# Working cutaway servo, standard size

**Who and why**
- A regional agency buys by tender for vocational colleges. Classes steer model cars and drive small robot arms with standard-size radio-control servos.
- They want one that works at full strength while learners watch its motor, gears and electronics through an open front.
- Colleges also run servos on wet outdoor rovers. The same design, left closed, must be waterproof (1 m, 30 minutes).

**Ratings at 8.4 V**
- Stall torque 60 kg cm (5.9 N m).
- Working torque 2.4 N m, for 10 s in every 40 s.
- 60° in 0.10 s without load.
- Travel 60° each way, with a hard stop before 80°.
- Free play at the output under 1°.

**What it must fit**
- Bracket: opening 41 x 21 mm in a 3 mm plate, M4 screws on 48.9 x 10 mm.
- Output axis 10 mm from the middle of that pattern.
- At most 35 mm below the plate's mounting face and 20 mm above it.
- Horns: 25-tooth, 5.9 mm spline, 4 mm deep, with an M3 centre screw.
- Receiver: three-way plug at 2.54 mm pitch on a 250 mm lead, 4.8 to 8.4 V, contacts good for 3 A continuous.
- Mass at most 100 g with the lead.

**Upkeep**
- College staff change worn gears with hand tools.

**Volume and price**
- 3,000 cutaway servos a year.
- Tender ceiling €150 each, with little money for special tooling.

**The maker**
- A small precision machine shop.
- Its gear cutters start at module 0.3 and step by 0.1.
- It can't grind bores under 3 mm.

# The design

**Two hundred to one in a 20 mm case**

The opening limits the case to about 40 x 20 mm, which leaves room for an upright motor about 17 mm across. I choose a bought brushless inrunner, 17 x 18 mm, good for 21,000 rpm and 38 mN m at 10 A. The speed target is 100 rpm, so the ratio can be 210 at most. The torque target, with 75 % of the torque getting through a greased train, needs 5.9 / (0.038 x 0.75) = 207 at least. That leaves a narrow gap, and 209 to 1 lies in it.

Three stages would be simpler. With the last held to 3:1, the other two must each give about 8.4:1. At module 0.3 a ten-tooth pinion then drives 84 teeth, a wheel 25 mm across, which is wider than the case. A planetary train is compact but hides its gears inside a ring, and this servo is bought to be looked into. Laying the motor down needs a right-angle pair. So I take four spur stages above an upright motor: 10:49 and 13:50 at module 0.3, 10:37 at 0.4, and 11:33 at 0.5. The coarse teeth go where the force is.

The output axis is fixed at x = -10 from the case's centre. The first and third gears share a pin at x = 1.1. The second turns at x = 10.55, almost over the motor shaft at 10.1. Its pin therefore needs a foot above the motor pinion: an 8 mm turret on the deck, with the second wheel's drum hollowed to 8.6 mm to pass over it.

Each intermediate gear is a wheel and a pinion. In one piece, the hob would run into the wheel before it finished the pinion. I hob each pinion right through, grind one end down to stub teeth, and press that into a broached, toothed hole in its wheel. All gears are stainless 420 at 53 HRC. The pins are 2 and 2.5 mm, so the bores can't be ground. They are reamed before an air quench, with 0.02 mm of running play to take up what they move.

**What a stall does to the pins and bearings**

At 5.9 N m the last mesh works at a radius of 8.3 mm, so its tangential force is about 710 N, or 760 N along the line of action. The third wheel's mesh adds 264 N on the same pin. Together they put about 670 N on the centre pin's top and 330 N on its foot. If the gear did nothing to stiffen the pin, 330 N x 8.3 mm over a section modulus of 1.53 mm³ gives about 1,800 MPa. The pin is therefore 100Cr6 at 60 HRC, ground, and held at both ends in phosphor bronze.

The roof bush presses on the cover with 670 / (4 x 1.95), or 86 MPa. Moulded plastic would creep there, and the case must also carry heat away, so the case is aluminium 6061-T6.

The output gear runs on two bought ball bearings. The upper, 6 x 10 x 3, sits in the roof's boss. The lower, 5 x 11 x 3, is tucked into the gear's underside round a fixed post. Their centres are 10.2 mm apart, and the last mesh lies 7.4 mm below the upper one, so the lower takes 73 %: 225 N at working torque and 550 N at stall. Its static rating is about 250 N. A larger bearing would need a larger skirt and post among the gears, so needle rollers, still to be sized, must replace both; they need hardened tracks, thrust washers and more height.

A potentiometer below the deck reads the output. Its 3 mm shaft rises through the post, and its split tip springs into a slot in the gear, so that joint adds no play. The hard stop is a 2.5 mm dowel in the output gear, running in a curved slot of the roof that ends at 70° each way.

**One case, open or sealed**

Die-cast covers would need tools that 3,000 a year and this tooling budget don't justify. I mill three case pieces from solid and black-anodise them. The seams lie at z = 4.2 and 24 from the base. The window is the last set-up on each piece, so leaving it out gives the closed servo from the same programs and fixtures.

Each seam has an oval spigot with a 0.5 mm cord round it. A rebate 0.4 mm deep squeezes the cord by 20 %. The screws lie outboard of the cord and need no seals. A 6 x 0.6 ring seals the shaft, and a silicone grommet with a bead of sealant behind it closes the lead's exit.

The window is 23.7 mm wide and cuts both seam seals, so the cutaway is not waterproof. Fingers could reach the running gears through it, from the front and from above, so two clear panes close it in the top cover, one on each face. They are cut from 1 mm polycarbonate sheet and glued in, and leave no gap over 1.2 mm. In the roof it stops at y = -3.3, which leaves the centre bush's 6.2 mm boss whole by 0.2 mm. It also opens about 28° of the upper bearing's seat. The gear mesh's push points at least 40° away from that gap, but a horn's push can point into it, so the outer ring of the bearing that replaces this one must be stiff enough to bridge it. Six vee grooves, 0.5 mm deep, wrap each end of the middle case and leave 0.65 mm of wall at the thinnest.

**Ten amperes behind a three-ampere plug**

The board lies flat under the motor, soldered straight to its pins, and a silicone pad leads the transistors' heat into the bottom cover. Stall takes 10 A in the winding. The controller allows that for 0.3 s, then 4 A, then 2 A after 10 s more. At 4 A the bridge is on for 40 % of the time, so the plug carries 4 x √0.4 = 2.5 A rms. A thermistor on the motor's can lowers the limits from 70 °C. I estimate that the case sheds 3.5 W, enough to hold 1.2 N m without pauses; that is to be tested.

The lead has three 1.2 mm cores. The sensor's three wires make a service loop to a small socket on the board.

**Putting it together, and opening it again**

The centre pin goes into its foot bush and the bush into the deck, and the short pin is pushed into the turret. Motor, potentiometer and board enter from below. The lead is threaded and soldered, and the bottom cover closes on four M2 x 6 screws. From above come the first gear, output gear, second gear and third gear, greased, then the top cover, its panes already glued in, with four M2 x 16 screws. For a new output gear or new gears on the pins, the horn comes off and then only those four screws. The output's journal is a sliding fit in the upper bearing, so the cover lifts off and the gears follow by hand.

**Against the brief**

- Stall torque: the motor gives 0.038 x 209 x 0.75 = 5.96 N m, only 1 % over on an estimated 75 % that must be measured, and the load path misses. With a 20 mm horn at its worst angle, each bearing sees nearly three times its static rating, and I estimate 2,300 to 2,800 MPa on the flanks of the last two stages. Gears and bearings are wear parts, and stalls are cut short. The last two stages need wider teeth, and the centre pin must be thicker, with a larger first pinion round it; these are still to be sized, and cost height, mass and some of the ratio, which the other stages must make up.
- Working torque: missed. The bearings fail it only with a 20 mm horn at its worst angle; the mesh alone is within both bearings' ratings. A 20 mm horn adds 120 N above the roof, or 180 N at the upper bearing; with the mesh's 85 N that can reach 265 N, against a rating near 220 N. With the horn's push turned round, the lower bearing reaches 225 + 60 = 285 N against 250 N. Short horns are harder on both. Bearings fit for stall cure this. The flanks of the last two stages still see some 1,500 to 1,800 MPa, so the wider teeth are needed here too. Nor has the motor any margin: 4 A gives 0.0152 x 209 x 0.75 = 2.38 N m, just short of 2.4, and its 13.4 W for a quarter of the time average 3.4 W, against my estimate of 3.5 W. The faster motor must be chosen with room in both.
- Speed: missed once drag is counted, and to be tested. 21,000 / 209 = 100 rpm gives 0.10 s for 60°, with nothing left over for the grease's drag or the start from rest. The motor must be wound faster at the same torque, and draws more current.
- Travel and stop: met in angle, 60° and 70°. At stall torque the dowel pushes on the slot's end with 5.9 / 0.0058, or about 1,020 N; whether the aluminium stands that is to be tested.
- Free play: to be tested; I estimate 0.5°.
- Bracket: met in plan, by a case of 40 x 20 mm and 4.2 mm holes for M4 on 48.9 x 10 mm. With 29.1 mm below the mounting face and 16.9 mm above, 5.9 and 3.1 mm are left for the wider teeth and the needle rollers; whether they are enough must be checked. The lead's boot goes under the plate first, with the case tilted.
- Horn: the spline's form and the 6 mm of M3 thread meet it. With 4 mm of spline above the boss, a socket a full 4 mm deep would have no gap to the boss, so 4.5 mm stands there and leaves 0.5 mm. The fit is to be tested with bought horns.
- Receiver: the bought plug has its three ways at 2.54 mm, on a 250 mm lead. With the present motor, 2.5 A rms at 8.4 V meets the continuous limit of 3 A. At 4.8 V it is missed: the bridge is on for 0.4 x 8.4 / 4.8 = 70 %, and 4 x √0.7 = 3.3 A rms. The controller must hold the winding to 3.7 A there. The 0.3 s peaks and running at 4.8 V are to be tested.
- Mass: to be checked. It is 86 g now, closed with its lead, and the window's panes weigh less than the metal they replace; that leaves 14 g for the wider teeth and the taller case.
- View: met for the motor's closed can, the board, the upper gears and the front of the first wheel. A whole deck would hide all but 0.4 mm of that wheel's 1.1 mm thickness, so the window's set-up also cuts an 11 mm gap in the deck's front edge. Missed for the motor pinion, which the deck hides, and for most of the second wheel's teeth, which lie behind the bracket's plate; I ask the agency whether loose gears beside the servo will do for these.
- Waterproof when closed: to be tested.
- Gear change: met with hand tools for the output gear and the three gears on the pins, whose spares I supply already pressed together, the output gear with its dowel and lower bearing; missed for the motor pinion, which is pressed onto a motor that is soldered to the board. I supply these as one spare with the lead and bottom cover, if the agency will take that; whether hands can reach the sensor's plug is to be tested.
- Price: not costed. Parts, machine hours for 3,000 a year and the three toothed broaches must be added up against €150 before release. Milling without casting tools, the shared case programs, and the bought motor, sensor, bearings and short pin serve it.

**Not yet fit for release**

The model that follows doesn't have the needle rollers, the wider teeth of the last two stages, the thicker centre pin with its larger first pinion, the faster motor, or the controller's lower current limit at 4.8 V. All of them hold up its release, and with them the ratio, the height, the mass and the plug's current must be worked out again.

design.py (build123d, millimetres) builds the pieces and their assembly, and ends with product, the parts list, where each made piece names the folder of its shop programs. Its other words: bodies: what moves as one, the first standing still; joins: how the copies of a body hold; joints: a tree, each at 0 in the pose drawn; couples: gears, screws, belts and cables; cables: drawn only; order: each copy with the way it comes from, and how far; show: about six seconds of the product at work; stands: false if it is held, hung or bolted down; mounted: what a wall, door or bench holds; in_place: wound, tied or threaded where it sits; yearly: how many are made in a year; spec: the ratings, loads, sizes and flows of such a product; drives: what moves each axis. Part 1 of 2:

FILE: design.py
import math
from collections import namedtuple

from build123d import *


# ---- Case ----
LENGTH, WIDTH, HEIGHT = 40, 20, 39.2
CORNER_R = 1.5
LOWER_SEAM, UPPER_SEAM = 4.2, 24
OVAL_X = 10.1  # centres of the round ends of every room
MOUTH_R, SPIGOT_R = 8.9, 8.88  # each seam is located by a spigot in a mouth
GASKET_CORD = 0.5
# The display window cuts both sealing lines: only the servo without it is waterproof.
REBATE_R, REBATE_DEPTH = 9.55, 0.4  # a face seal: the rebate passes clear over the gasket, and its floor squeezes it by 20 %
LEAD_IN = 0.2
SCREW_X, SCREW_Y = 17.8, 7.8
SCREW_D, SCREW_HOLE, SCREW_RECESS_R = 2, 2.2, 2.2
SCREW_THREAD, SCREW_BORE = 5, 6.5  # depths in the middle case
TOP_SCREW_L, BOTTOM_SCREW_L = 16, 6
SMALL_SCREW_D, SMALL_SCREW_HOLE = 1.6, 1.8
MOTOR_SCREW_L, STRAP_SCREW_L = 5, 4
PITCH, TAP_DRILL = {1.6: 0.35, 2: 0.4, 3: 0.5}, {1.6: 1.25, 2: 1.6, 3: 2.5}
CORNERS = [(i * SCREW_X, j * SCREW_Y) for i in (-1, 1) for j in (-1, 1)]

# ---- Display window ----
WINDOW_X0, WINDOW_X1 = -8.2, 15.5
WINDOW_Z, WINDOW_R = 1.3, 4
WINDOW_ROOF_Y, WINDOW_DECK_Y, WINDOW_BAY_Y, WINDOW_TRAY_Y = -3.3, -8.1, -5, -7.4  # how deep it goes
WINDOW_DECK_Z = 23.6
WINDOW_WELL_W = 11  # the gap in the deck's front edge that shows the first wheel
PANE_T, PANE_PLAY = 1, 0.1  # clear panes keep fingers off the gears; each is pushed against the window's left side and glued
PANE_Z = UPPER_SEAM + GASKET_CORD  # the front pane ends above the gasket

# ---- Gear train: 209 to 1, 20 degree involutes ----
# Teeth, bores, pins and shims run in lithium grease with MoS2, NLGI 2, 0.4 g in all
Gear = namedtuple("Gear", "module teeth shift")
PRESSURE_ANGLE = 20
MOTOR_PINION, FIRST_WHEEL = Gear(0.3, 10, 0.4), Gear(0.3, 49, 0.1)
FIRST_PINION, SECOND_WHEEL = Gear(0.3, 13, 0.25), Gear(0.3, 50, -0.25)
SECOND_PINION, THIRD_WHEEL = Gear(0.4, 10, 0.4), Gear(0.4, 37, -0.275)
THIRD_PINION, OUTPUT_WHEEL = Gear(0.5, 11, 0.4), Gear(0.5, 33, -0.2)
SPLINE_TEETH, SPLINE_D, SPLINE_DEPTH = 25, 5.9, 0.3  # 25T servo horn spline
BACKLASH = 0.01  # off each tooth's thickness; with the bores' play, 0.5 degrees at the output
EDGE_BREAK = 0.1


def centres(pinion, wheel):
    return pinion.module * ((pinion.teeth + wheel.teeth) / 2 + pinion.shift + wheel.shift)


def tip_d(gear):
    return gear.module * (gear.teeth + 2 + 2 * gear.shift)


def root_d(gear):
    return gear.module * (gear.teeth - 2.5 + 2 * gear.shift)


def base_d(gear):
    return gear.module * gear.teeth * math.cos(math.radians(PRESSURE_ANGLE))


OUTPUT_X = -10
CENTRE_X = OUTPUT_X + centres(THIRD_PINION, OUTPUT_WHEEL)
SECOND_X = CENTRE_X + centres(SECOND_PINION, THIRD_WHEEL)
MOTOR_X = CENTRE_X + centres(MOTOR_PINION, FIRST_WHEEL)
TRAVEL, STOP_ANGLE = 60, 70  # each way from neutral: the controller's limit, and the hard stop beyond it

CENTRE_PIN_D, SHORT_PIN_D = 2.5, 2  # a ground pin, and a needle roller that is pushed into its reamed hole and shut in by the roof
RUNNING_PLAY = 0.02  # the gears' bores are too small to grind: they are reamed before an air quench, and this play takes up what they move
BUSH_PLAY = 0.02  # of the roof's bushes as reamed; their press closes it to 0.01
PILOT_UNDER, PIN_STEP = 0.2, 0.1  # a pin in a blind hole seats with its chamfer on the drilled pilot's rim
CENTRE_PIN_L, SHORT_PIN_L = 16.5, 11.8  # both are ground to length, and never longer
SHIM_D, SHIM_PLAY, SHIM_T = 3.3, 0.1, 0.2  # the second wheel's teeth pass clear of the centre shim
PRESS, LIGHT_PRESS = 0.02, 0.01  # interference on a diameter: bushes; the centre pin and bearings' outer rings
M_FIT, SLIDE_FIT = 0.005, 0.01  # a shaft ground to m5 or m6 is so much over its size; a journal in a bearing so much under
END_PLAY, GEAR_END_PLAY = 0.05, 0.1  # of the first gear and of the others
FIRST_STUB_D, SECOND_STUB_D, THIRD_STUB_D = 4, 4.3, 5.8  # stub teeth that key each pinion into its wheel
STUB_PRESS = {FIRST_PINION: LIGHT_PRESS, SECOND_PINION: PRESS, THIRD_PINION: PRESS}  # on the stubs' ground tips; the thin first pinion takes less, and so keeps its running play
FIRST_WHEEL_T, SECOND_WHEEL_T, THIRD_WHEEL_T, OUTPUT_WHEEL_T = 1.1, 2.6, 2.5, 5.8
THIRD_RECESS_D, THIRD_RECESS_DEPTH = 6.6, 0.95  # the roof's pin boss reaches into the third wheel
DRUM_D, DRUM_H, DRUM_CHAMFER = 11.7, 5.9, 0.6
DRUM_HOLLOW_D = 8.6
MOTOR_PINION_Z, MOTOR_PINION_L, MOTOR_PINION_BORE = 24, 2.1, 1.5
MOTOR_FLAT = 0.6  # from the axis to the flat that drives the pinion

# ---- Middle case ----
DECK_UNDERSIDE, DECK_Z = 22.9, 25
MOTOR_SEAT_X, MOTOR_SEAT_Z = 3.8, 22  # the deck is thicker over the motor
FOOT_BOSS_D, BAY_CORNER_R = 7, 2.6  # a tongue of the motor's seat carries the centre pin
RIM_Z, RIM_INSIDE_R, RIM_GAP_Y = 27, 8, -5.5  # the spigot rises round the deck, and centres the cover before the pins reach their bushes
BAY_R = 8.75
MOUTH_DEPTH = 1.2
WELL_R, WELL_Z = 7.9, 24.1  # the first wheel lies in this well
TURRET_D, TURRET_Z = 8, 29.2  # carries the short pin over the motor pinion
CHAMBER_D, CHAMBER_Z, PILOT_BORE_Z = 4.8, 26.3, 25.5
POST_D, POST_BORE = 6, 3.2  # carries the lower bearing
SENSOR_BLOCK_X, SENSOR_Z = -6.5, 17.1
SENSOR_POCKET_W = 10.6
STRAP_X, STRAP_SCREW_Y = -10.5, 6.85
STRAP_W, STRAP_T = 3.4, 0.8
STRAP_THREAD, STRAP_BORE = 4, 5
CUSHION_L, CUSHION_T, CUSHION_R, CUSHION_SQUEEZE = 8, 1, 0.5, 0.2  # the strap clamps the sensor through it
SENSOR_BACK_Z = SENSOR_Z + CUSHION_T - CUSHION_SQUEEZE
GROOVE_Z, GROOVE_PITCH, GROOVES = 6.5, 3, 6
GROOVE_DEPTH, GROOVE_END_X, GROOVE_RUN_OUT_R = 0.5, 12.8, 5
WINDOW_STEPS = [(-MOUTH_R, TURRET_Z), (WINDOW_DECK_Y, WINDOW_DECK_Z), (WINDOW_BAY_Y, MOTOR_SEAT_Z)]  # depth and top: up to the spigot, through the wall, into the bay
FOOT_BUSH_D, FOOT_BUSH_L, FOOT_FLANGE_D = 4.5, 2.2, 6  # holds the centre pin; its flange stops on the well's floor and bears the first gear

# ---- Heights of the gears, each standing on a shim, flange or bearing ----
FIRST_Z = WELL_Z + SHIM_T
FOOT_Z = FIRST_Z - FOOT_BUSH_L  # the centre pin ends flush with its foot bush
OUTPUT_Z = THIRD_Z = 28.6
SECOND_WHEEL_Z, SECOND_Z = 25.6, TURRET_Z + SHIM_T
GEAR_TOP, PIN_TOP = 37.15, FOOT_Z + CENTRE_PIN_L
THIRD_PINION_TOP = GEAR_TOP - THIRD_RECESS_DEPTH
SHORT_PIN_DEPTH = TURRET_Z - (PIN_TOP - SHORT_PIN_L) - PIN_STEP

# ---- Top cover ----
EAR_Z, EAR_T, EAR_SPAN = 29.1, 2.4, 54.4
EAR_SWEEP_X, EAR_TIP_Y, EAR_TIP_R = 21, 8.2, 0.6
EAR_HOLE_X, EAR_HOLE_Y, EAR_HOLE_D, EAR_SLOT = 24.45, 5, 4.2, 2.8  # standard servo mount, 48.9 x 10
SEAT_Z, ROOF_Z, BEVEL = 36.2, 38.6, 2.2
ROOF_OUTLINE = [(-17.9, 8.8), (11.2, 7.95), (17.9, 1.25)]  # the back half
BOSS_D, BOSS_Z, BOSS_CHAMFER = 13.2, 41.5, 0.8
PANEL_OUTLINE = [(OUTPUT_X, 6.5), (11.8, 6), (15.5, 2.3)]  # the back half
NOTCHES, NOTCH_W, NOTCH_R, NOTCH_DEPTH = 6, 1.6, 5.6, 0.9
GEAR_ROOM_Z, CEILING_Z = 34.8, 37.4
THIRD_ROOM_R, PINION_ROOM_R, BEARING_ROOM_R = 8, 5.5, 5.3
STOP_R, STOP_SLOT = 5.8, 3.2
STOP_PIN_D, STOP_PIN_L, STOP_PIN_Z, STOP_PILOT_Z = 2.5, 5, 31.8, 31.4  # a dowel that is 0.25 too long still clears the ceiling
STOP_PIN_DEPTH = OUTPUT_Z + OUTPUT_WHEEL_T - STOP_PIN_Z - PIN_STEP
SEAL_BORE, SEAL_DEPTH, SEAL_CORD, SEAL_LEAD_IN = 7, 0.7, 0.6, 0.15
SHAFT_HOLE = 6.2
BUSH_D, BUSH_TOP = 4, PIN_TOP + 0.2
CENTRE_BUSH_Z, SHORT_BUSH_Z = THIRD_PINION_TOP + GEAR_END_PLAY, GEAR_TOP + GEAR_END_PLAY  # their faces keep the gears down
PIN_BOSS_D, PIN_BOSS_Z = 6.2, 36.45  # backs the centre bush, which takes 670 N at stall

# ---- Output gear and its bearings ----
Bearing = namedtuple("Bearing", "bore outside width")
UPPER_BEARING = Bearing(6, 10, 3)  # MR106ZZ
LOWER_BEARING = Bearing(5, 11, 3)  # 618/5
UPPER_SEAT_D, LOWER_SEAT_D = UPPER_BEARING.outside - LIGHT_PRESS, LOWER_BEARING.outside - LIGHT_PRESS
JOURNAL_D, POST_JOURNAL_D = UPPER_BEARING.bore - SLIDE_FIT, LOWER_BEARING.bore - SLIDE_FIT
SKIRT_D, SKIRT_H = 13, 1.4  # houses the lower bearing under the teeth
LOWER_Z = OUTPUT_Z - SKIRT_H
POST_TOP, SHOULDER_Z = LOWER_Z + LOWER_BEARING.width - 0.1, CEILING_Z - GEAR_END_PLAY
HUB_D, HUB_FILLET = 6.6, 0.5
SPLINE_Z, SPLINE_TOP, SPLINE_CHAMFER = 41.3, 46, 0.3  # a horn's 4 mm socket stays 0.5 clear of the boss
HORN_SCREW_D, HORN_THREAD, HORN_BORE = 3, 6, 7  # M3 horn screw
RELIEF_D, RELIEF_DEPTH = 9, 0.3  # clears the lower bearing's inner ring
DRIVE_SLOT_L, DRIVE_SLOT_W, DRIVE_SLOT_Z = 4.4, 2, 33.8  # takes the sensor's shaft

# ---- Bottom cover and what lies in it ----
FLOOR_Z, BASE_CHAMFER, BOTTOM_SEAT_Z = 1.1, 0.4, 2
LOWER_SPIGOT_H = 1
TRAY_R, TRAY_END_X, TRAY_LEAD_IN = 8.1, -16.5, 0.3
INSIDE_R = 1.6  # upright inside corners
BOARD_Z, BOARD_T, BOARD_R, BOARD_END_X = 3, 1, 7.9, -15.4
BOARD_END_R = 7.4  # the motor's pins locate the board; it narrows toward the lead, so that it clears the tray however it turns on them
PAD_X, PAD_L, PAD_W, PAD_T = 8.1, 10, 11, 1.5
PAD_SEAT_Z, PAD_PLAY = 0.8, 0.1
LEAD_Z, CORE_D = 2.4, 1.2
LEAD_HOLE_W, LEAD_HOLE_H = 5, 2.4
GROMMET_SQUEEZE, GROMMET_FLANGE_T = 0.1, 0.8
GROMMET_BORE, GROMMET_WEB = 1.1, 0.6  # stretched over the cores, it grips them for its whole length
SEALANT_L, SEALANT_W = 3.7, 8  # behind the grommet it anchors the cores to the tray, and beds the board's end
BOOT_W, BOOT_H, BOOT_L, BOOT_TAPER_L = 6, 3.4, 4.5, 1.7

# ---- Bought units ----
MOTOR_D, MOTOR_CAN_L, MOTOR_CAP_D = 17, 16.6, 15
MOTOR_L = MOTOR_SEAT_Z - BOARD_Z - BOARD_T
MOTOR_SHAFT_D, MOTOR_PILOT_D, MOTOR_PILOT_H = MOTOR_PINION_BORE + M_FIT, 5, 1.8
MOTOR_SCREW_Y, MOTOR_FACE_T, MOTOR_WALL = 6.1, 2.3, 0.5
COUNTERSINK_D = 3.6
STATOR_Z, STATOR_L, STATOR_BORE, STATOR_YOKE_D, SLOTS = -13.4, 9.5, 7.6, 14, 6
PHASE_PINS = [(-2, k * 4) for k in (-1, 0, 1)]  # from the motor's axis
HALL_PINS = [(5.2, k * 1.27) for k in range(-2, 3)]
PHASE_PIN_D, HALL_PIN_D, PIN_PLAY = 0.9, 0.45, 0.2
EARTH_X, EARTH_Y, EARTH_TAG_Z = 3.5, -6.2, 21.2
SENSOR_W, SENSOR_FRONT = 10.4, 6
SENSOR_PILOT_D, SENSOR_PILOT_H, SENSOR_SHAFT_D = 4.5, 1, 3
SENSOR_FLATS, SENSOR_FLATS_L, SENSOR_SLIT_W, SENSOR_SLIT_L = 2.04, 3.3, 0.5, 6  # the split tip springs into the output gear's slot
TAG_PITCH, TAG_D, TAG_Z, TAG_END = 2.6, 0.6, 18.4, (-5, 15.2)
SOCKET_X, SOCKET_Y, SOCKET_PITCH = -0.5, -3, 1  # JST SH, three ways
SOCKET_SIZE, SOCKET_HOLLOW, PLUG_TOP = (2.9, 5, 4.25), (2, 4, 3), 6.3
LEAD_PADS = [(-13.2, k * 2.4) for k in (-1, 0, 1)]  # ground, supply, signal
LEAD_PAD_HOLE, EARTH_PAD_HOLE = 1.1, 0.7
RECEIVER_PLUG_SIZE, RECEIVER_PITCH = (14, 7.9, 2.7), 2.54  # JR servo plug
RECEIVER_PLUG_AT = (-62, -24)  # where the lead enters it

ON_BASE = (Align.CENTER, Align.CENTER, Align.MIN)
HANGING = (Align.CENTER, Align.CENTER, Align.MAX)


# ---- Sketches ----
def level(z):
    return Plane.XY.offset(z)


def both_halves(half):
    return [*half, *[(x, -y) for x, y in reversed(half)]]


def case_outline():
    with BuildSketch() as outline:
        RectangleRounded(LENGTH, WIDTH, CORNER_R)
    return outline.sketch


def oval(radius, end_x=None):
    """The plan of a room, cut square at the lead's end if end_x is given."""
    with BuildSketch() as plan:
        SlotCenterToCenter(2 * OVAL_X, 2 * radius)
        if end_x:
            with Locations((end_x, 0)):
                Rectangle(LENGTH, WIDTH, align=(Align.MAX, Align.CENTER), mode=Mode.SUBTRACT)
            fillet(plan.vertices().group_by(Axis.X)[0], INSIDE_R)
    return plan.sketch


def pear(first, second):
    """Two circles, each (x, radius), joined by their outer tangents."""
    lean = math.asin((first[1] - second[1]) / (second[0] - first[0]))
    with BuildSketch() as plan:
        Polygon(*both_halves([(x + r * math.sin(lean), r * math.cos(lean)) for x, r in (first, second)])[::-1], align=None)
        for x, r in (first, second):
            with Locations((x, 0)):
                Circle(r)
    return plan.sketch


def board_outline(inset=0):
    with BuildSketch() as plan:
        add(pear((-OVAL_X, BOARD_END_R - inset), (OVAL_X, BOARD_R - inset)))
        with Locations((BOARD_END_X + inset, 0)):
            Rectangle(LENGTH, WIDTH, align=(Align.MAX, Align.CENTER), mode=Mode.SUBTRACT)
        fillet(plan.vertices().group_by(Axis.X)[0], INSIDE_R)
    return plan.sketch


def eaves_outline():
    """Where the roof's bevels end."""
    with BuildSketch() as eaves:
        Polygon(*both_halves(ROOF_OUTLINE)[::-1], align=None)
        offset(amount=BEVEL, kind=Kind.INTERSECTION)
    return eaves.sketch


def panel_outline():
    with BuildSketch() as panel:
        Polygon(*both_halves(PANEL_OUTLINE)[::-1], align=None)
    return panel.sketch


def ear_outline():
    tip = EAR_SPAN / 2
    with BuildSketch() as ears:
        with BuildLine():
            Polyline((0, 0), (0, WIDTH / 2), (EAR_SWEEP_X, WIDTH / 2))
            TangentArc((EAR_SWEEP_X, WIDTH / 2), (tip, EAR_TIP_Y), tangent=(1, 0))
            Polyline((tip, EAR_TIP_Y), (tip, 0), (0, 0))
        make_face()
        fillet(ears.vertices().group_by(Axis.X)[-1].sort_by(Axis.Y)[-1], EAR_TIP_R)
        mirror(about=Plane.XZ)
        mirror(about=Plane.YZ)
    return ears.sketch


def screw_recesses(corners):
    """Open pockets for the screw heads, round at their inner corner."""
    with BuildSketch() as recesses:
        for x, y in corners:
            with Locations((x + math.copysign(SCREW_RECESS_R, x), y + math.copysign(SCREW_RECESS_R, y))):
                RectangleRounded(4 * SCREW_RECESS_R, 4 * SCREW_RECESS_R, SCREW_RECESS_R)
    return recesses.sketch


def ceiling_outline():
    """The highest part of the gear room: over the third wheel, the second pinion and the bearing."""
    with BuildSketch() as room:
        add(pear((CENTRE_X, THIRD_ROOM_R), (SECOND_X, PINION_ROOM_R)))
        with Locations((OUTPUT_X, 0)):
            Circle(BEARING_ROOM_R)
    return room.sketch


def stop_slot():
    """The stop pin's way; the pin meets its ends at STOP_ANGLE."""
    half = STOP_ANGLE - math.degrees(2 * math.asin((STOP_SLOT - STOP_PIN_D) / 4 / STOP_R))
    with BuildSketch() as slot:
        with BuildLine(mode=Mode.PRIVATE) as way:
            CenterArc((OUTPUT_X, 0), STOP_R, 180 - half, 2 * half)
        SlotArc(way.wire(), STOP_SLOT)
    return slot.sketch


def sensor_bay():
    """The bay between the sensor block's face and the deck: round the motor, with a pocket for the sensor."""
    with BuildSketch() as bay:
        add(oval(BAY_R))
        with Locations((SENSOR_BLOCK_X, 0)):
            Rectangle(LENGTH, WIDTH, align=(Align.MAX, Align.CENTER), mode=Mode.SUBTRACT)
        fillet(bay.vertices().group_by(Axis.X)[0], BAY_CORNER_R)
        SlotCenterPoint((OUTPUT_X / 2, 0), (OUTPUT_X, 0), SENSOR_POCKET_W)
    return bay.sketch


def sensor_room():
    """The highest part of the bay, which leaves the motor's seat and the centre pin's boss standing."""
    with BuildSketch() as room:
        add(sensor_bay())
        with Locations((MOTOR_SEAT_X, 0)):
            Rectangle(LENGTH, WIDTH, align=(Align.MIN, Align.CENTER), mode=Mode.SUBTRACT)
        SlotCenterPoint((MOTOR_X, 0), (CENTRE_X, 0), FOOT_BOSS_D, mode=Mode.SUBTRACT)
        fillet(room.vertices().group_by(Axis.X)[-1], BAY_CORNER_R)
    return room.sketch


def deck_outline():
    """The deck inside its rim."""
    with BuildSketch() as deck:
        SlotCenterPoint(((OUTPUT_X + SECOND_X) / 2, 0), (SECOND_X, 0), 2 * RIM_INSIDE_R)
    return deck.sketch


def pad_seat():
    with BuildSketch() as seat:
        with Locations((PAD_X, 0)):
            RectangleRounded(PAD_L + 2 * PAD_PLAY, PAD_W + 2 * PAD_PLAY, INSIDE_R + PAD_PLAY)
    return seat.sketch


def window(top, sill=WINDOW_Z, corner_r=INSIDE_R):
    """The display window as seen from the front."""
    with BuildSketch() as opening:
        with Locations((WINDOW_X0, sill)):
            Rectangle(WINDOW_X1 - WINDOW_X0, top - sill, align=Align.MIN)
        fillet(opening.vertices().group_by(Axis.Y)[-1], corner_r)
        fillet(opening.vertices().group_by(Axis.Y)[0], WINDOW_R)
    return opening.sketch


def flank(gear, radius, thinner):
    """Half the angle that a tooth takes at this radius."""
    pressure = math.radians(PRESSURE_ANGLE)
    base = gear.module * gear.teeth / 2 * math.cos(pressure)
    roll = math.acos(base / max(radius, base))
    thick = math.pi / 2 + 2 * gear.shift * math.tan(pressure) - thinner / gear.module
    return thick / gear.teeth + math.tan(pressure) - pressure - math.tan(roll) + roll


def toothed(gear, inside, outside, thinner=BACKLASH):
    """A gear's outline between the diameters inside and outside, with a tooth on +x."""
    root, tip, pitch = inside / 2, outside / 2, 2 * math.pi / gear.teeth
    foot = max(root, base_d(gear) / 2)
    radii = [foot, foot + 0.4 * (tip - foot), tip]
    polar = lambda r, a: Vector(r * math.cos(a), r * math.sin(a))
    edges = []
    for k in range(gear.teeth):
        for side in (-1, 1):
            points = [polar(r, k * pitch + side * flank(gear, r, thinner)) for r in radii]
            edges.append(Edge.make_three_point_arc(*points))
            if foot > root:
                edges.append(Edge.make_line(points[0] * (root / foot), points[0]))
        land, gap = flank(gear, tip, thinner), pitch / 2 - flank(gear, foot, thinner)
        edges.append(Edge.make_three_point_arc(*[polar(tip, k * pitch + s * land) for s in (-1, 0, 1)]))
        edges.append(Edge.make_three_point_arc(*[polar(root, (k + 0.5) * pitch + s * gap) for s in (-1, 0, 1)]))
    outline = Face(Wire(edges))
    return outline if outline.normal_at().Z > 0 else -outline


def tooth_gaps(gear):
    with BuildSketch() as gaps:
        Circle(tip_d(gear) / 2 + 1)
        add(toothed(gear, root_d(gear), tip_d(gear) + 0.02), mode=Mode.SUBTRACT)
    return gaps.sketch


def spline_gaps():
    """The horn spline's 90 degree vees, with one on +x."""
    mouth = SPLINE_DEPTH + 0.03
    with BuildSketch() as gaps:
        with PolarLocations(SPLINE_D / 2 - SPLINE_DEPTH, SPLINE_TEETH):
            Polygon((0, 0), (mouth, -mouth), (mouth, mouth), align=None)
    return gaps.sketch


def stub_socket(pinion, stub_d):
    """The broached hole that grips a pinion's stub teeth by their tips; its flanks are size on size, and end at the base circle, clear of the hobbed root fillets."""
    return toothed(pinion, base_d(pinion), stub_d - STUB_PRESS[pinion])


def flatted_bore():
    with BuildSketch() as bore:
        Circle(MOTOR_PINION_BORE / 2)
        with Locations((MOTOR_FLAT, 0)):
            Rectangle(1, MOTOR_PINION_BORE, align=(Align.MIN, Align.CENTER), mode=Mode.SUBTRACT)
    return bore.sketch


def half_section(points):
    with BuildSketch(Plane.XZ) as section:
        with BuildLine():
            Polyline(*points, close=True)
        make_face()
    return section.sketch


def rim(gear, z0, z1):
    """The tips of a gear blank from z0 to z1, with both edges broken."""
    r = tip_d(gear) / 2
    return [(r - EDGE_BREAK, z0), (r, z0 + EDGE_BREAK), (r, z1 - EDGE_BREAK), (r - EDGE_BREAK, z1)]


def round_edges(part, x, radius, z):
    """The circular edges of this radius about the upright axis at x, at height z."""
    circles = part.edges().filter_by(GeomType.CIRCLE)
    return [e for e in circles if abs(e.radius - radius) < 1e-4 and (e.arc_center - Vector(x, 0, z)).length < 1e-4]


def groove_way(side):
    """A groove's line round one end of the case, a run-out radius off its root."""
    out = GROOVE_RUN_OUT_R - GROOVE_DEPTH
    x, y = LENGTH / 2 + out, WIDTH / 2 + out
    with BuildLine() as way:
        FilletPolyline(*[(side * u, v) for u, v in both_halves([(GROOVE_END_X, y), (x, y)])], radius=CORNER_R + out)
    return way.wire()


# ---- Case ----
def make_top_cover():
    with BuildPart() as cover:
        # bevelled roof on a plain body
        extrude(level(SEAT_Z) * eaves_outline(), amount=ROOF_Z - BEVEL - SEAT_Z)
        extrude(level(ROOF_Z - BEVEL) * eaves_outline(), amount=BEVEL, taper=45)
        with Locations((0, 0, SEAT_Z)):
            Box(LENGTH, WIDTH, SEAT_Z - UPPER_SEAM, align=HANGING)
        extrude(level(UPPER_SEAM) * case_outline(), amount=HEIGHT, mode=Mode.INTERSECT)
        extrude(level(SEAT_Z) * screw_recesses(CORNERS[:2]), amount=HEIGHT, mode=Mode.SUBTRACT)
        # raised panel and notched output boss
        extrude(level(ROOF_Z) * panel_outline(), amount=HEIGHT - ROOF_Z)
        with Locations((OUTPUT_X, 0, ROOF_Z)):
            Cylinder(BOSS_D / 2, BOSS_Z - ROOF_Z, align=ON_BASE)
        chamfer(round_edges(cover, OUTPUT_X, BOSS_D / 2, BOSS_Z), BOSS_CHAMFER)
        with BuildSketch(level(BOSS_Z)):
            with Locations((OUTPUT_X, 0)), PolarLocations(NOTCH_R + NOTCH_W, NOTCHES, start_angle=90):
                SlotOverall(2 * NOTCH_W, NOTCH_W)
        extrude(amount=-NOTCH_DEPTH, mode=Mode.SUBTRACT)
        # ears with open holes
        with BuildSketch(level(EAR_Z)):
            add(ear_outline())
            with GridLocations(2 * EAR_HOLE_X, 2 * EAR_HOLE_Y, 2, 2):
                Circle(EAR_HOLE_D / 2, mode=Mode.SUBTRACT)
            with GridLocations(EAR_SPAN, 2 * EAR_HOLE_Y, 2, 2):
                Rectangle(EAR_SPAN - 2 * EAR_HOLE_X, EAR_SLOT, mode=Mode.SUBTRACT)
        extrude(amount=EAR_T)
        # gear room, gasket rebate and stop slot
        extrude(level(UPPER_SEAM) * oval(MOUTH_R), amount=GEAR_ROOM_Z - UPPER_SEAM, mode=Mode.SUBTRACT)
        extrude(level(UPPER_SEAM) * oval(REBATE_R), amount=REBATE_DEPTH, mode=Mode.SUBTRACT)
        for room in (ceiling_outline(), stop_slot()):
            extrude(level(GEAR_ROOM_Z) * room, amount=CEILING_Z - GEAR_ROOM_Z, mode=Mode.SUBTRACT)
        # seats for bearing, shaft ring and bushes
        with Locations((OUTPUT_X, 0, CEILING_Z)):
            Cylinder(UPPER_SEAT_D / 2, UPPER_BEARING.width, align=ON_BASE, mode=Mode.SUBTRACT)
            Cylinder(SEAL_BORE / 2, UPPER_BEARING.width + SEAL_DEPTH, align=ON_BASE, mode=Mode.SUBTRACT)
            Cylinder(SHAFT_HOLE / 2, BOSS_Z, align=ON_BASE, mode=Mode.SUBTRACT)
        chamfer(round_edges(cover, OUTPUT_X, UPPER_SEAT_D / 2, CEILING_Z), LEAD_IN)
        chamfer(round_edges(cover, OUTPUT_X, SEAL_BORE / 2, CEILING_Z + UPPER_BEARING.width), SEAL_LEAD_IN)
        with Locations((CENTRE_X, 0, PIN_BOSS_Z)):
            Cylinder(PIN_BOSS_D / 2, CEILING_Z - PIN_BOSS_Z, align=ON_BASE)
        for x, z in ((CENTRE_X, PIN_BOSS_Z), (SECOND_X, CEILING_Z)):
            with Locations((x, 0, z)):
                Cylinder(BUSH_D / 2, BUSH_TOP - z, align=ON_BASE, mode=Mode.SUBTRACT)
            chamfer(round_edges(cover, x, BUSH_D / 2, z), LEAD_IN)
        with Locations(*[(x, y, SEAT_Z) for x, y in CORNERS]):
            Hole(SCREW_HOLE / 2, SEAT_Z - UPPER_SEAM)
        extrude(Plane.XZ.offset(-WINDOW_ROOF_Y) * window(SPLINE_TOP), amount=WIDTH, mode=Mode.SUBTRACT)
    return cover.part


def make_middle_case():
    with BuildPart() as case:
        extrude(level(LOWER_SEAM) * case_outline(), amount=UPPER_SEAM - LOWER_SEAM)
        # vee grooves round both ends
        for side in (-1, 1):
            with BuildPart(mode=Mode.PRIVATE) as groove:
                with BuildSketch() as root:
                    SlotArc(groove_way(side), 2 * GROOVE_RUN_OUT_R)
                extrude(root.sketch, amount=2 * GROOVE_DEPTH, taper=45)
                mirror(about=Plane.XY)
            with Locations(*[(0, 0, GROOVE_Z + k * GROOVE_PITCH) for k in range(GROOVES)]):
                add(groove.part, mode=Mode.SUBTRACT)
        # gear deck, with its rim, the bearing post, the turret and the first wheel's well
        extrude(level(UPPER_SEAM) * oval(SPIGOT_R), amount=RIM_Z - UPPER_SEAM)
        chamfer(case.edges().group_by(Axis.Z)[-1], LEAD_IN)
        extrude(level(DECK_Z) * deck_outline(), amount=RIM_Z - DECK_Z, mode=Mode.SUBTRACT)
        with Locations((WINDOW_X0, RIM_GAP_Y, DECK_Z)):
            Box(WINDOW_X1 - WINDOW_X0, WIDTH, RIM_Z - DECK_Z, align=(Align.MIN, Align.MAX, Align.MIN), mode=Mode.SUBTRACT)
        with Locations((OUTPUT_X, 0, DECK_Z)):
            Cylinder(POST_D / 2, LOWER_Z - DECK_Z, align=ON_BASE)
            Cylinder(POST_JOURNAL_D / 2, POST_TOP - DECK_Z, align=ON_BASE)
        chamfer(round_edges(case, OUTPUT_X, POST_JOURNAL_D / 2, POST_TOP), LEAD_IN)
        with Locations((SECOND_X, 0, DECK_Z)):
            Cylinder(TURRET_D / 2, TURRET_Z - DECK_Z, align=ON_BASE)
        with Locations((CENTRE_X, 0, WELL_Z)):
            Cylinder(WELL_R, TURRET_Z, align=ON_BASE, mode=Mode.SUBTRACT)
        # bay, with its mouth and gasket rebate
        extrude(level(LOWER_SEAM) * oval(BAY_R), amount=SENSOR_Z - LOWER_SEAM, mode=Mode.SUBTRACT)
        extrude(level(SENSOR_Z) * sensor_bay(), amount=MOTOR_SEAT_Z - SENSOR_Z, mode=Mode.SUBTRACT)
        extrude(level(MOTOR_SEAT_Z) * sensor_room(), amount=DECK_UNDERSIDE - MOTOR_SEAT_Z, mode=Mode.SUBTRACT)
        extrude(level(LOWER_SEAM) * oval(MOUTH_R), amount=MOUTH_DEPTH, mode=Mode.SUBTRACT)
        extrude(level(LOWER_SEAM) * oval(REBATE_R), amount=REBATE_DEPTH, mode=Mode.SUBTRACT)
        # pilots of motor and sensor, and the pin holes
        with Locations((MOTOR_X, 0, MOTOR_SEAT_Z)):
            Cylinder(MOTOR_PILOT_D / 2, PILOT_BORE_Z - MOTOR_SEAT_Z, align=ON_BASE, mode=Mode.SUBTRACT)
            Cylinder(CHAMBER_D / 2, CHAMBER_Z - MOTOR_SEAT_Z, align=ON_BASE, mode=Mode.SUBTRACT)
        with Locations((OUTPUT_X, 0, DECK_UNDERSIDE)):
            Cylinder(SENSOR_PILOT_D / 2, SENSOR_PILOT_H, align=ON_BASE, mode=Mode.SUBTRACT)
            Cylinder(POST_BORE / 2, POST_TOP, align=ON_BASE, mode=Mode.SUBTRACT)
        with Locations((CENTRE_X, 0, WELL_Z)):
            CounterSinkHole(FOOT_BUSH_D / 2, FOOT_BUSH_D / 2 + LEAD_IN, WELL_Z - MOTOR_SEAT_Z, 90)
        with Locations((SECOND_X, 0, TURRET_Z)):
            CounterSinkHole(SHORT_PIN_D / 2, SHORT_PIN_D / 2 + EDGE_BREAK, SHORT_PIN_DEPTH, 90)
            Hole((SHORT_PIN_D - PILOT_UNDER) / 2, TURRET_Z - PILOT_BORE_Z)
        # screw holes
        with Locations(*[(MOTOR_X, s * MOTOR_SCREW_Y, DECK_Z) for s in (-1, 1)]):
            CounterSinkHole(SMALL_SCREW_HOLE / 2, COUNTERSINK_D / 2, DECK_Z - MOTOR_SEAT_Z, 90)
        with Locations(*[(STRAP_X, s * STRAP_SCREW_Y, SENSOR_Z) for s in (-1, 1)]):
            Cylinder(SMALL_SCREW_D / 2, STRAP_THREAD, align=ON_BASE, mode=Mode.SUBTRACT)
            Cylinder(TAP_DRILL[SMALL_SCREW_D] / 2, STRAP_BORE, align=ON_BASE, mode=Mode.SUBTRACT)
        for z, way in ((LOWER_SEAM, ON_BASE), (UPPER_SEAM, HANGING)):
            with Locations(*[(x, y, z) for x, y in CORNERS]):
                Cylinder(SCREW_D / 2, SCREW_THREAD, align=way, mode=Mode.SUBTRACT)
                Cylinder(TAP_DRILL[SCREW_D] / 2, SCREW_BORE, align=way, mode=Mode.SUBTRACT)
        for y, top in WINDOW_STEPS:
            extrude(Plane.XZ.offset(-y) * window(top), amount=WIDTH, mode=Mode.SUBTRACT)
        with Locations((CENTRE_X, RIM_GAP_Y, WELL_Z)):  # shows the first wheel
            Box(WINDOW_WELL_W, WIDTH, RIM_Z - WELL_Z, align=(Align.CENTER, Align.MAX, Align.MIN), mode=Mode.SUBTRACT)
    return case.part


def make_bottom_cover():
    with BuildPart() as cover:
        extrude(case_outline(), amount=LOWER_SEAM)
        chamfer(cover.edges().group_by(Axis.Z)[0], BASE_CHAMFER)
        extrude(level(LOWER_SEAM) * oval(SPIGOT_R), amount=LOWER_SPIGOT_H)
        chamfer(cover.edges().group_by(Axis.Z)[-1], LEAD_IN)
        # tray, with a lead-in for the board
        extrude(level(FLOOR_Z) * oval(TRAY_R, TRAY_END_X), amount=LOWER_SEAM + LOWER_SPIGOT_H, mode=Mode.SUBTRACT)
        chamfer(cover.faces().sort_by(Axis.Z)[-1].inner_wires()[0].edges(), TRAY_LEAD_IN)
        extrude(level(PAD_SEAT_Z) * pad_seat(), amount=FLOOR_Z, mode=Mode.SUBTRACT)
        extrude(screw_recesses(CORNERS), amount=BOTTOM_SEAT_Z, mode=Mode.SUBTRACT)
        with Locations(*[(x, y, LOWER_SEAM) for x, y in CORNERS]):
            Hole(SCREW_HOLE / 2, LOWER_SEAM)
        with BuildSketch(Plane.YZ.offset(TRAY_END_X)):
            with Locations((0, LEAD_Z)):
                SlotOverall(LEAD_HOLE_W, LEAD_HOLE_H)
        extrude(amount=-LENGTH, mode=Mode.SUBTRACT)
        extrude(Plane.XZ.offset(-WINDOW_TRAY_Y) * window(UPPER_SEAM), amount=WIDTH, mode=Mode.SUBTRACT)
    return cover.part


# ---- Display panes, each with its lower left front corner at the origin ----
def make_front_pane():
    with BuildPart() as pane:
        Box(WINDOW_X1 - WINDOW_X0 - PANE_PLAY, PANE_T, CEILING_Z - PANE_Z, align=(Align.MIN, Align.MIN, Align.MIN))
    return pane.part


def make_roof_pane():
    """It lies on the front pane, and is cut out round the upper bearing."""
    with BuildPart() as pane:
        Box(WINDOW_X1 - WINDOW_X0 - PANE_PLAY, WIDTH / 2 + WINDOW_ROOF_Y, PANE_T, align=(Align.MIN, Align.MIN, Align.MIN))
        with Locations((OUTPUT_X - WINDOW_X0, WIDTH / 2, 0)):
            Cylinder(BEARING_ROOM_R, PANE_T, align=ON_BASE, mode=Mode.SUBTRACT)
    return pane.part


# ---- Gears ----
def pinion_section(gear, length, bore, stub_d=None, stub_l=0):
    """A pinion's blank; the stub end, if it has one, is at z = 0."""
    r, b = bore / 2, EDGE_BREAK
    outside = rim(gear, stub_l, length)
    if stub_d:
        outside[:2] = [(stub_d / 2 - b, 0), (stub_d / 2, b), (stub_d / 2, stub_l), (tip_d(gear) / 2, stub_l)]
    return [(r, b), (r + b, 0), *outside, (r + b, length), (r, length - b)]


def build_pinion(gear, length, *sizes):
    with BuildPart() as pinion:
        revolve(half_section(pinion_section(gear, length, *sizes)), Axis.Z)
        extrude(tooth_gaps(gear), amount=length, mode=Mode.SUBTRACT)
    return pinion.part


MOTOR_PINION_SIZES = (MOTOR_PINION, MOTOR_PINION_L, 2 * MOTOR_FLAT)
FIRST_PINION_SIZES = (FIRST_PINION, THIRD_Z - SHIM_T - END_PLAY - FIRST_Z, CENTRE_PIN_D + RUNNING_PLAY, FIRST_STUB_D, FIRST_WHEEL_T)
SECOND_PINION_SIZES = (SECOND_PINION, GEAR_TOP - SECOND_Z, SHORT_PIN_D + RUNNING_PLAY, SECOND_STUB_D, SECOND_WHEEL_Z + DRUM_H - SECOND_Z)
THIRD_PINION_SIZES = (THIRD_PINION, THIRD_PINION_TOP - THIRD_Z, CENTRE_PIN_D + RUNNING_PLAY, THIRD_STUB_D, THIRD_WHEEL_T - THIRD_RECESS_DEPTH)


def make_motor_pinion():
    with BuildPart() as pinion:
        add(build_pinion(*MOTOR_PINION_SIZES))
        extrude(flatted_bore(), amount=MOTOR_PINION_L, mode=Mode.SUBTRACT)
    return pinion.part


def make_first_pinion():
    return build_pinion(*FIRST_PINION_SIZES)


def make_second_pinion():
    return build_pinion(*SECOND_PINION_SIZES)


def make_third_pinion():
    return build_pinion(*THIRD_PINION_SIZES)


def build_flat_wheel(gear, thickness, pinion, stub_d):
    with BuildPart() as wheel:
        revolve(half_section([(0, 0), *rim(gear, 0, thickness), (0, thickness)]), Axis.Z)
        extrude(tooth_gaps(gear), amount=thickness, mode=Mode.SUBTRACT)
        extrude(stub_socket(pinion, stub_d), amount=thickness, mode=Mode.SUBTRACT)
    return wheel.part


def make_first_wheel():
    return build_flat_wheel(FIRST_WHEEL, FIRST_WHEEL_T, FIRST_PINION, FIRST_STUB_D)


def make_third_wheel():
    """With its recessed face at z = 0."""
    with BuildPart() as wheel:
        add(build_flat_wheel(THIRD_WHEEL, THIRD_WHEEL_T, THIRD_PINION, THIRD_STUB_D))
        Cylinder(THIRD_RECESS_D / 2, THIRD_RECESS_DEPTH, align=ON_BASE, mode=Mode.SUBTRACT)
    return wheel.part


def drum_section():
    r = DRUM_D / 2
    return [*rim(SECOND_WHEEL, 0, SECOND_WHEEL_T), (r, SECOND_WHEEL_T), (r, DRUM_H - DRUM_CHAMFER), (r - DRUM_CHAMFER, DRUM_H)]


def make_second_wheel():
    with BuildPart() as wheel:
        revolve(half_section([(0, 0), *drum_section(), (0, DRUM_H)]), Axis.Z)
        Cylinder(DRUM_HOLLOW_D / 2, SECOND_Z - SECOND_WHEEL_Z, align=ON_BASE, mode=Mode.SUBTRACT)
        extrude(tooth_gaps(SECOND_WHEEL), amount=SECOND_WHEEL_T, mode=Mode.SUBTRACT)
        extrude(stub_socket(SECOND_PINION, SECOND_STUB_D), amount=DRUM_H, mode=Mode.SUBTRACT)
    return wheel.part


def output_section():
    """The output gear's outside, from its teeth's underside up: wheel, hub, journal, spline."""
    shoulder, neck, top = SHOULDER_Z - OUTPUT_Z, SPLINE_Z - OUTPUT_Z, SPLINE_TOP - OUTPUT_Z
    hub, journal, spline = HUB_D / 2, JOURNAL_D / 2, SPLINE_D / 2
    return [*rim(OUTPUT_WHEEL, 0, OUTPUT_WHEEL_T), (hub, OUTPUT_WHEEL_T), (hub, shoulder), (journal, shoulder),
            (journal, neck - LEAD_IN), (spline, neck), (spline, top - SPLINE_CHAMFER), (spline - SPLINE_CHAMFER, top)]


def skirt_section():
    r = SKIRT_D / 2
    return [(r - EDGE_BREAK, -SKIRT_H), (r, EDGE_BREAK - SKIRT_H), (r, 0)]


def make_output_gear():
    top = SPLINE_TOP - OUTPUT_Z
    with BuildPart() as gear:
        revolve(half_section([(0, -SKIRT_H), *skirt_section(), *output_section(), (0, top)]), Axis.Z)
        fillet(round_edges(gear, 0, HUB_D / 2, OUTPUT_WHEEL_T) + round_edges(gear, 0, SKIRT_D / 2, 0), HUB_FILLET)
        extrude(tooth_gaps(OUTPUT_WHEEL), amount=OUTPUT_WHEEL_T, mode=Mode.SUBTRACT)
        extrude(level(top) * spline_gaps(), amount=SPLINE_Z - SPLINE_TOP, mode=Mode.SUBTRACT)
        with Locations((0, 0, SPLINE_Z - OUTPUT_Z)):  # the vees' run-out
            Cone(SPLINE_D / 2 - 0.02, SPLINE_D / 2 - SPLINE_DEPTH - 0.02, SPLINE_DEPTH, align=ON_BASE)
        # lower bearing's seat, sensor slot and stop pin's hole
        with Locations((0, 0, -SKIRT_H)):
            Cylinder(LOWER_SEAT_D / 2, LOWER_BEARING.width, align=ON_BASE, mode=Mode.SUBTRACT)
            Cylinder(RELIEF_D / 2, LOWER_BEARING.width + RELIEF_DEPTH, align=ON_BASE, mode=Mode.SUBTRACT)
        chamfer(round_edges(gear, 0, LOWER_SEAT_D / 2, -SKIRT_H), LEAD_IN)
        with BuildSketch():
            SlotOverall(DRIVE_SLOT_L, DRIVE_SLOT_W)
        extrude(amount=DRIVE_SLOT_Z - OUTPUT_Z, mode=Mode.SUBTRACT)
        with Locations((-STOP_R, 0, OUTPUT_WHEEL_T)):
            CounterSinkHole(STOP_PIN_D / 2, STOP_PIN_D / 2 + EDGE_BREAK, STOP_PIN_DEPTH, 90)
            Hole((STOP_PIN_D - PILOT_UNDER) / 2, OUTPUT_Z + OUTPUT_WHEEL_T - STOP_PILOT_Z)
        with Locations((0, 0, top)):
            CounterSinkHole(HORN_SCREW_D / 2, HORN_SCREW_D / 2 + LEAD_IN, HORN_THREAD, 90)
            Hole(TAP_DRILL[HORN_SCREW_D] / 2, HORN_BORE)
    return gear.part


# ---- Small made pieces ----
CENTRE_BUSH_SIZES = (CENTRE_PIN_D + BUSH_PLAY, BUSH_TOP - CENTRE_BUSH_Z)
SHORT_BUSH_SIZES = (SHORT_PIN_D + BUSH_PLAY, BUSH_TOP - SHORT_BUSH_Z)


def bush_section(bore, length):
    r, outside = bore / 2, (BUSH_D + PRESS) / 2
    return [(r, EDGE_BREAK), (r + EDGE_BREAK, 0), (outside, 0), (outside, length - LEAD_IN), (outside - LEAD_IN, length), (r, length)]


def foot_bush_section():
    """The pin enters at the flanged end; it is pressed down to the anvil that the bush stands on."""
    r, outside, flange, shank = (CENTRE_PIN_D - LIGHT_PRESS) / 2, (FOOT_BUSH_D + PRESS) / 2, FOOT_FLANGE_D / 2, WELL_Z - FOOT_Z
    return [(r, 0), (outside - LEAD_IN, 0), (outside, LEAD_IN), (outside, shank), (flange, shank), (flange, FOOT_BUSH_L), (r, FOOT_BUSH_L)]


def build_bush(section):
    with BuildPart() as bush:
        revolve(half_section(section), Axis.Z)
    return bush.part


def make_centre_bush():
    return build_bush(bush_section(*CENTRE_BUSH_SIZES))


def make_short_bush():
    return build_bush(bush_section(*SHORT_BUSH_SIZES))


def make_foot_bush():
    return build_bush(foot_bush_section())


def build_pin(d, length):
    with BuildPart() as pin:
        Cylinder(d / 2, length, align=ON_BASE)
        chamfer(pin.edges().filter_by(GeomType.CIRCLE), LEAD_IN)
    return pin.part


def make_centre_pin():
    return build_pin(CENTRE_PIN_D, CENTRE_PIN_L)


def make_sensor_strap():
    with BuildPart() as strap:
        with BuildSketch():
            SlotCenterToCenter(2 * STRAP_SCREW_Y, STRAP_W, rotation=90)
            with GridLocations(0, 2 * STRAP_SCREW_Y, 1, 2):
                Circle(SMALL_SCREW_HOLE / 2, mode=Mode.SUBTRACT)
        extrude(amount=STRAP_T)
    return strap.part


def make_sensor_cushion():
    with BuildPart() as cushion:
        with BuildSketch():
            RectangleRounded(STRAP_W, CUSHION_L, CUSHION_R)
        extrude(amount=CUSHION_T)
    return cushion.part


def lead_section():
    with BuildSketch() as cores:
        with GridLocations(CORE_D, 0, 3, 1):
            Circle(GROMMET_BORE / 2)
        Rectangle(2 * CORE_D, GROMMET_WEB)
    return cores.sketch


def make_grommet():
    """Along x, with the end wall's outer face at x = 0."""
    wall, neck_h = LENGTH / 2 + TRAY_END_X, LEAD_HOLE_H + 2 * GROMMET_SQUEEZE
    with BuildPart() as grommet:
        with BuildSketch(Plane.YZ):
            SlotOverall(LEAD_HOLE_W + 2 * GROMMET_SQUEEZE, neck_h)
        extrude(amount=wall)
        with BuildSketch(Plane.YZ.offset(wall)):
            SlotOverall(BOOT_W + 0.4, neck_h)
        extrude(amount=GROMMET_FLANGE_T)
        with BuildSketch(Plane.YZ):
            SlotOverall(BOOT_W, BOOT_H)
        extrude(amount=-BOOT_L)
        extrude(grommet.faces().sort_by(Axis.X)[0], amount=BOOT_TAPER_L, taper=15)
        extrude(Plane.YZ * lead_section(), amount=LENGTH, both=True, mode=Mode.SUBTRACT)
    return grommet.part


def make_lead_sealant():
    """As cured on the tray's floor, round the cores and up to the board."""
    grommet_end = TRAY_END_X + GROMMET_FLANGE_T
    with BuildPart() as sealant:
        with BuildSketch(level(FLOOR_Z)) as bead:
            with Locations((grommet_end, 0)):
                Rectangle(SEALANT_L, SEALANT_W, align=(Align.MIN, Align.CENTER))
            fillet(bead.vertices().group_by(Axis.X)[-1], EDGE_BREAK + CORE_D / 2)
        extrude(amount=BOARD_Z - FLOOR_Z)
        with BuildSketch(level(LEAD_Z - CORE_D / 2)):
            for k, (x, y) in enumerate(LEAD_PADS, -1):
                SlotCenterPoint(((grommet_end + x) / 2, (k * CORE_D + y) / 2), (x, y), CORE_D + EDGE_BREAK)
        extrude(amount=CORE_D, mode=Mode.SUBTRACT)
    return sealant.part


def make_thermal_pad():
    with BuildPart() as pad:
        with BuildSketch():
            RectangleRounded(PAD_L, PAD_W, INSIDE_R)
        extrude(amount=PAD_T)
    return pad.part


def make_control_board():
    with BuildPart() as board:
        with BuildSketch():
            add(board_outline())
            for pins, d in ((PHASE_PINS, PHASE_PIN_D), (HALL_PINS, HALL_PIN_D)):
                with Locations(*[(MOTOR_X + x, y) for x, y in pins]):
                    Circle((d + PIN_PLAY) / 2, mode=Mode.SUBTRACT)
            with Locations(*LEAD_PADS):
                Circle(LEAD_PAD_HOLE / 2, mode=Mode.SUBTRACT)
            with Locations((EARTH_X, EARTH_Y)):
                Circle(EARTH_PAD_HOLE / 2, mode=Mode.SUBTRACT)
        extrude(amount=BOARD_T)
    return board.part


# ---- Motor, with its mounting face at z = 0 ----
def make_motor_can():
    with BuildPart() as can:
        Cylinder(MOTOR_D / 2, MOTOR_CAN_L, align=HANGING)
        chamfer(can.edges().filter_by(GeomType.CIRCLE), LEAD_IN)
        Cylinder(MOTOR_PILOT_D / 2 - 0.01, MOTOR_PILOT_H, align=ON_BASE)
        chamfer(can.edges().sort_by(Axis.Z)[-1], LEAD_IN)
        with Locations((EARTH_X - MOTOR_X, EARTH_Y, EARTH_TAG_Z - MOTOR_SEAT_Z)):
            Cylinder(0.7, 0.5, align=ON_BASE)  # solder tag
        with Locations((0, 0, -MOTOR_FACE_T)):
            Cylinder(MOTOR_D / 2 - MOTOR_WALL, MOTOR_L, align=HANGING, mode=Mode.SUBTRACT)
        Cylinder(MOTOR_SHAFT_D / 2 + 0.02, MOTOR_L, mode=Mode.SUBTRACT)
        with GridLocations(0, 2 * MOTOR_SCREW_Y, 1, 2):
            Hole(SMALL_SCREW_D / 2, MOTOR_FACE_T)
    return can.part


def make_motor_end_cap():
    with BuildPart() as cap:
        with Locations((0, 0, -MOTOR_L)):
            Cylinder(MOTOR_CAP_D / 2, MOTOR_L - MOTOR_CAN_L, align=ON_BASE)
            for pins, d in ((PHASE_PINS, PHASE_PIN_D), (HALL_PINS, HALL_PIN_D)):
                with Locations(*pins):
                    Cylinder(d / 2, BOARD_T + 0.6, align=HANGING)
        with Locations((0, 0, -MOTOR_CAN_L)):
            Cylinder(MOTOR_D / 2 - MOTOR_WALL, 1.3, align=ON_BASE)
            Cylinder(MOTOR_SHAFT_D / 2 + 0.02, 3, mode=Mode.SUBTRACT)  # an anvil backs the shaft here while the pinion is pressed on
    return cap.part


def stator_lamination():
    with BuildSketch() as lamination:
        Circle(MOTOR_D / 2 - MOTOR_WALL)
        Circle(STATOR_YOKE_D / 2, mode=Mode.SUBTRACT)
        with PolarLocations((STATOR_YOKE_D + STATOR_BORE) / 4, SLOTS):
            Rectangle(4, 1.8)
        Circle(STATOR_BORE / 2, mode=Mode.SUBTRACT)
    return lamination.sketch


def make_motor_stator():
    with BuildPart() as stator:
        extrude(level(STATOR_Z) * stator_lamination(), amount=STATOR_L)
    return stator.part


def make_motor_winding():
    with BuildPart() as winding:
        with Locations((0, 0, STATOR_Z + STATOR_L / 2)), PolarLocations(5.4, SLOTS):
            Box(2.2, 4.2, STATOR_L + 2.4)
            Box(2.2, 1.9, STATOR_L + 0.1, mode=Mode.SUBTRACT)
        with BuildSketch(level(STATOR_Z - 1.2)):  # the star connection
            Circle(5.9)
            Circle(4.9, mode=Mode.SUBTRACT)
        extrude(amount=-0.5)
    return winding.part


def make_motor_rotor():
    with BuildPart() as rotor:
        with Locations((0, 0, 0.1 - MOTOR_CAN_L)):
            Cylinder(MOTOR_SHAFT_D / 2, MOTOR_CAN_L - 0.1 + MOTOR_PINION_Z + MOTOR_PINION_L - MOTOR_SEAT_Z, align=ON_BASE)
        chamfer(rotor.edges().filter_by(GeomType.CIRCLE), EDGE_BREAK)
        with Locations((MOTOR_FLAT, 0, MOTOR_PINION_Z - MOTOR_SEAT_Z)):
            Box(1, MOTOR_SHAFT_D, MOTOR_PINION_L, align=(Align.MIN, Align.CENTER, Align.MIN), mode=Mode.SUBTRACT)
        with Locations((0, 0, STATOR_Z + STATOR_L / 2)):
            Cylinder(STATOR_BORE / 2 - 0.2, STATOR_L + 1)  # magnet
    return rotor.part

# ---- Potentiometer, with its back at z = 0 ----
def make_sensor_body():
    height = DECK_UNDERSIDE - SENSOR_BACK_Z
    with BuildPart() as body:
        with BuildSketch():
            Circle(SENSOR_W / 2)
            Rectangle(SENSOR_FRONT, SENSOR_W, align=(Align.MIN, Align.CENTER))
        extrude(amount=height)
        Cylinder(SENSOR_PILOT_D / 2 - 0.05, height + SENSOR_PILOT_H - 0.1, align=ON_BASE)
        chamfer(body.edges().sort_by(Axis.Z)[-1], LEAD_IN)
        with Locations((0, 0, 1)):
            Cylinder(SENSOR_SHAFT_D / 2 + 0.03, 2 * height, align=ON_BASE, mode=Mode.SUBTRACT)
        for k in (-1, 0, 1):  # solder tags, curled down
            start = Vector(SENSOR_FRONT - 0.5, k * TAG_PITCH, TAG_Z - SENSOR_BACK_Z)
            with BuildLine() as tag:
                curl = TangentArc(start, start + (0.8, 0, -1.9), tangent=(1, 0, 0))
                Line(curl @ 1, curl @ 1 + (curl % 1) * 2.2)
            with BuildSketch(Plane(start, z_dir=(1, 0, 0))):
                Circle(TAG_D / 2)
            sweep(path=tag.wire())
    return body.part


def make_sensor_shaft():
    top = DRIVE_SLOT_Z - SENSOR_BACK_Z - 0.3
    with BuildPart() as shaft:
        with Locations((0, 0, 1.05)):
            Cylinder(SENSOR_SHAFT_D / 2, top - 1.05, align=ON_BASE)
        chamfer(shaft.edges().sort_by(Axis.Z)[-1], LEAD_IN)
        with Locations((0, 0, top)):
            Box(SENSOR_SHAFT_D, SENSOR_SLIT_W, SENSOR_SLIT_L, align=HANGING, mode=Mode.SUBTRACT)
            with GridLocations(0, SENSOR_FLATS + 1, 1, 2):
                Box(SENSOR_SHAFT_D, 1, SENSOR_FLATS_L, align=HANGING, mode=Mode.SUBTRACT)
        tip = shaft.edges().filter_by(Axis.X).group_by(Axis.Z)[-1].group_by(Axis.Y)
        chamfer(tip[0] + tip[-1], EDGE_BREAK)
    return shaft.part


# ---- Connectors ----
def make_sensor_socket():
    with BuildPart() as socket:
        Box(*SOCKET_SIZE, align=ON_BASE)
        with Locations((0, 0, SOCKET_SIZE[2])):
            Box(*SOCKET_HOLLOW, align=HANGING, mode=Mode.SUBTRACT)
    return socket.part


def make_sensor_plug():
    with BuildPart() as plug:
        with Locations((0, 0, PLUG_TOP)):
            Box(SOCKET_HOLLOW[0] + PRESS, SOCKET_HOLLOW[1] + PRESS, PLUG_TOP - SOCKET_SIZE[2] + SOCKET_HOLLOW[2], align=HANGING)
            Box(2.8, SOCKET_SIZE[1], 0.9, align=HANGING)
            with GridLocations(0, SOCKET_PITCH, 1, 3):
                Hole(0.4, 2)
    return plug.part


def make_receiver_plug():
    """Along +x from where the lead enters."""
    length, width, height = RECEIVER_PLUG_SIZE
    with BuildPart() as plug:
        Box(length, width, height, align=(Align.MIN, Align.CENTER, Align.MIN))
        chamfer(plug.edges().filter_by(Axis.X).group_by(Axis.Z)[-1], 0.6)  # keys it in the receiver
        for x, depth, size in ((0, 4, 1.7), (length, -6, 1)):
            with BuildSketch(Plane.YZ.offset(x)):
                with Locations((0, height / 2)), GridLocations(RECEIVER_PITCH, 0, 3, 1):
                    Rectangle(size, size)
            extrude(amount=depth, mode=Mode.SUBTRACT)
    return plug.part


# ---- Standard parts ----
def build_ring(bore, outside, width, edge=0.0):
    with BuildPart() as ring:
        Cylinder(outside / 2, width, align=ON_BASE)
        Cylinder(bore / 2, width, align=ON_BASE, mode=Mode.SUBTRACT)
        if edge:
            chamfer(ring.edges().filter_by(GeomType.CIRCLE), edge)
    return ring.part


def build_inner_ring(bearing):
    return build_ring(bearing.bore, bearing.bore + 1, bearing.width, 0.08)


def build_outer_ring(bearing):
    """With its balls, cage and any shields as one ring, which lies back from the faces"""
    with BuildPart() as ring:
        add(build_ring(bearing.outside - 1, bearing.outside, bearing.width, 0.1))
        with Locations((0, 0, 0.15)):
            add(build_ring(bearing.bore + 1.06, bearing.outside - 0.8, bearing.width - 0.3))
    return ring.part


def make_upper_bearing_inner_ring():
    return build_inner_ring(UPPER_BEARING)


def make_upper_bearing_outer_ring():
    return build_outer_ring(UPPER_BEARING)


def make_lower_bearing_inner_ring():
    return build_inner_ring(LOWER_BEARING)


def make_lower_bearing_outer_ring():
    return build_outer_ring(LOWER_BEARING)


def build_shim(pin_d):
    return build_ring(pin_d + SHIM_PLAY, SHIM_D, SHIM_T)


def make_centre_shim():
    return build_shim(CENTRE_PIN_D)


def make_short_shim():
    return build_shim(SHORT_PIN_D)


def make_short_pin():
    return build_pin(SHORT_PIN_D, SHORT_PIN_L)


def make_stop_pin():
    return build_pin(STOP_PIN_D + M_FIT, STOP_PIN_L)


def make_shaft_ring():
    with BuildPart() as ring:
        Torus((UPPER_BEARING.bore + SEAL_CORD) / 2, SEAL_CORD / 2)
    return ring.part


def make_case_gasket():
    """An O-ring, stretched round a spigot."""
    radius = SPIGOT_R + GASKET_CORD / 2
    with BuildPart() as gasket:
        with BuildSketch(Plane.YZ):
            with Locations((radius, 0)):
                Circle(GASKET_CORD / 2)
        sweep(path=oval(radius).wire())
    return gasket.part


def build_button_screw(length):
    with BuildPart() as screw:
        with BuildSketch(Plane.XZ):
            with BuildLine():
                Polyline((1.1, 1.3), (0, 1.3), (0, -length), (0.75, -length), (SCREW_D / 2, 0.25 - length), (SCREW_D / 2, 0), (1.75, 0), (1.75, 0.6))
                RadiusArc((1.75, 0.6), (1.1, 1.3), -0.75)
            make_face()
        revolve(axis=Axis.Z)
        with BuildSketch(level(1.3)):
            RegularPolygon(1.3 / 2, 6, major_radius=False)
        extrude(amount=-0.9, mode=Mode.SUBTRACT)
    return screw.part


def make_top_screw():
    return build_button_screw(TOP_SCREW_L)


def make_bottom_screw():
    return build_button_screw(BOTTOM_SCREW_L)
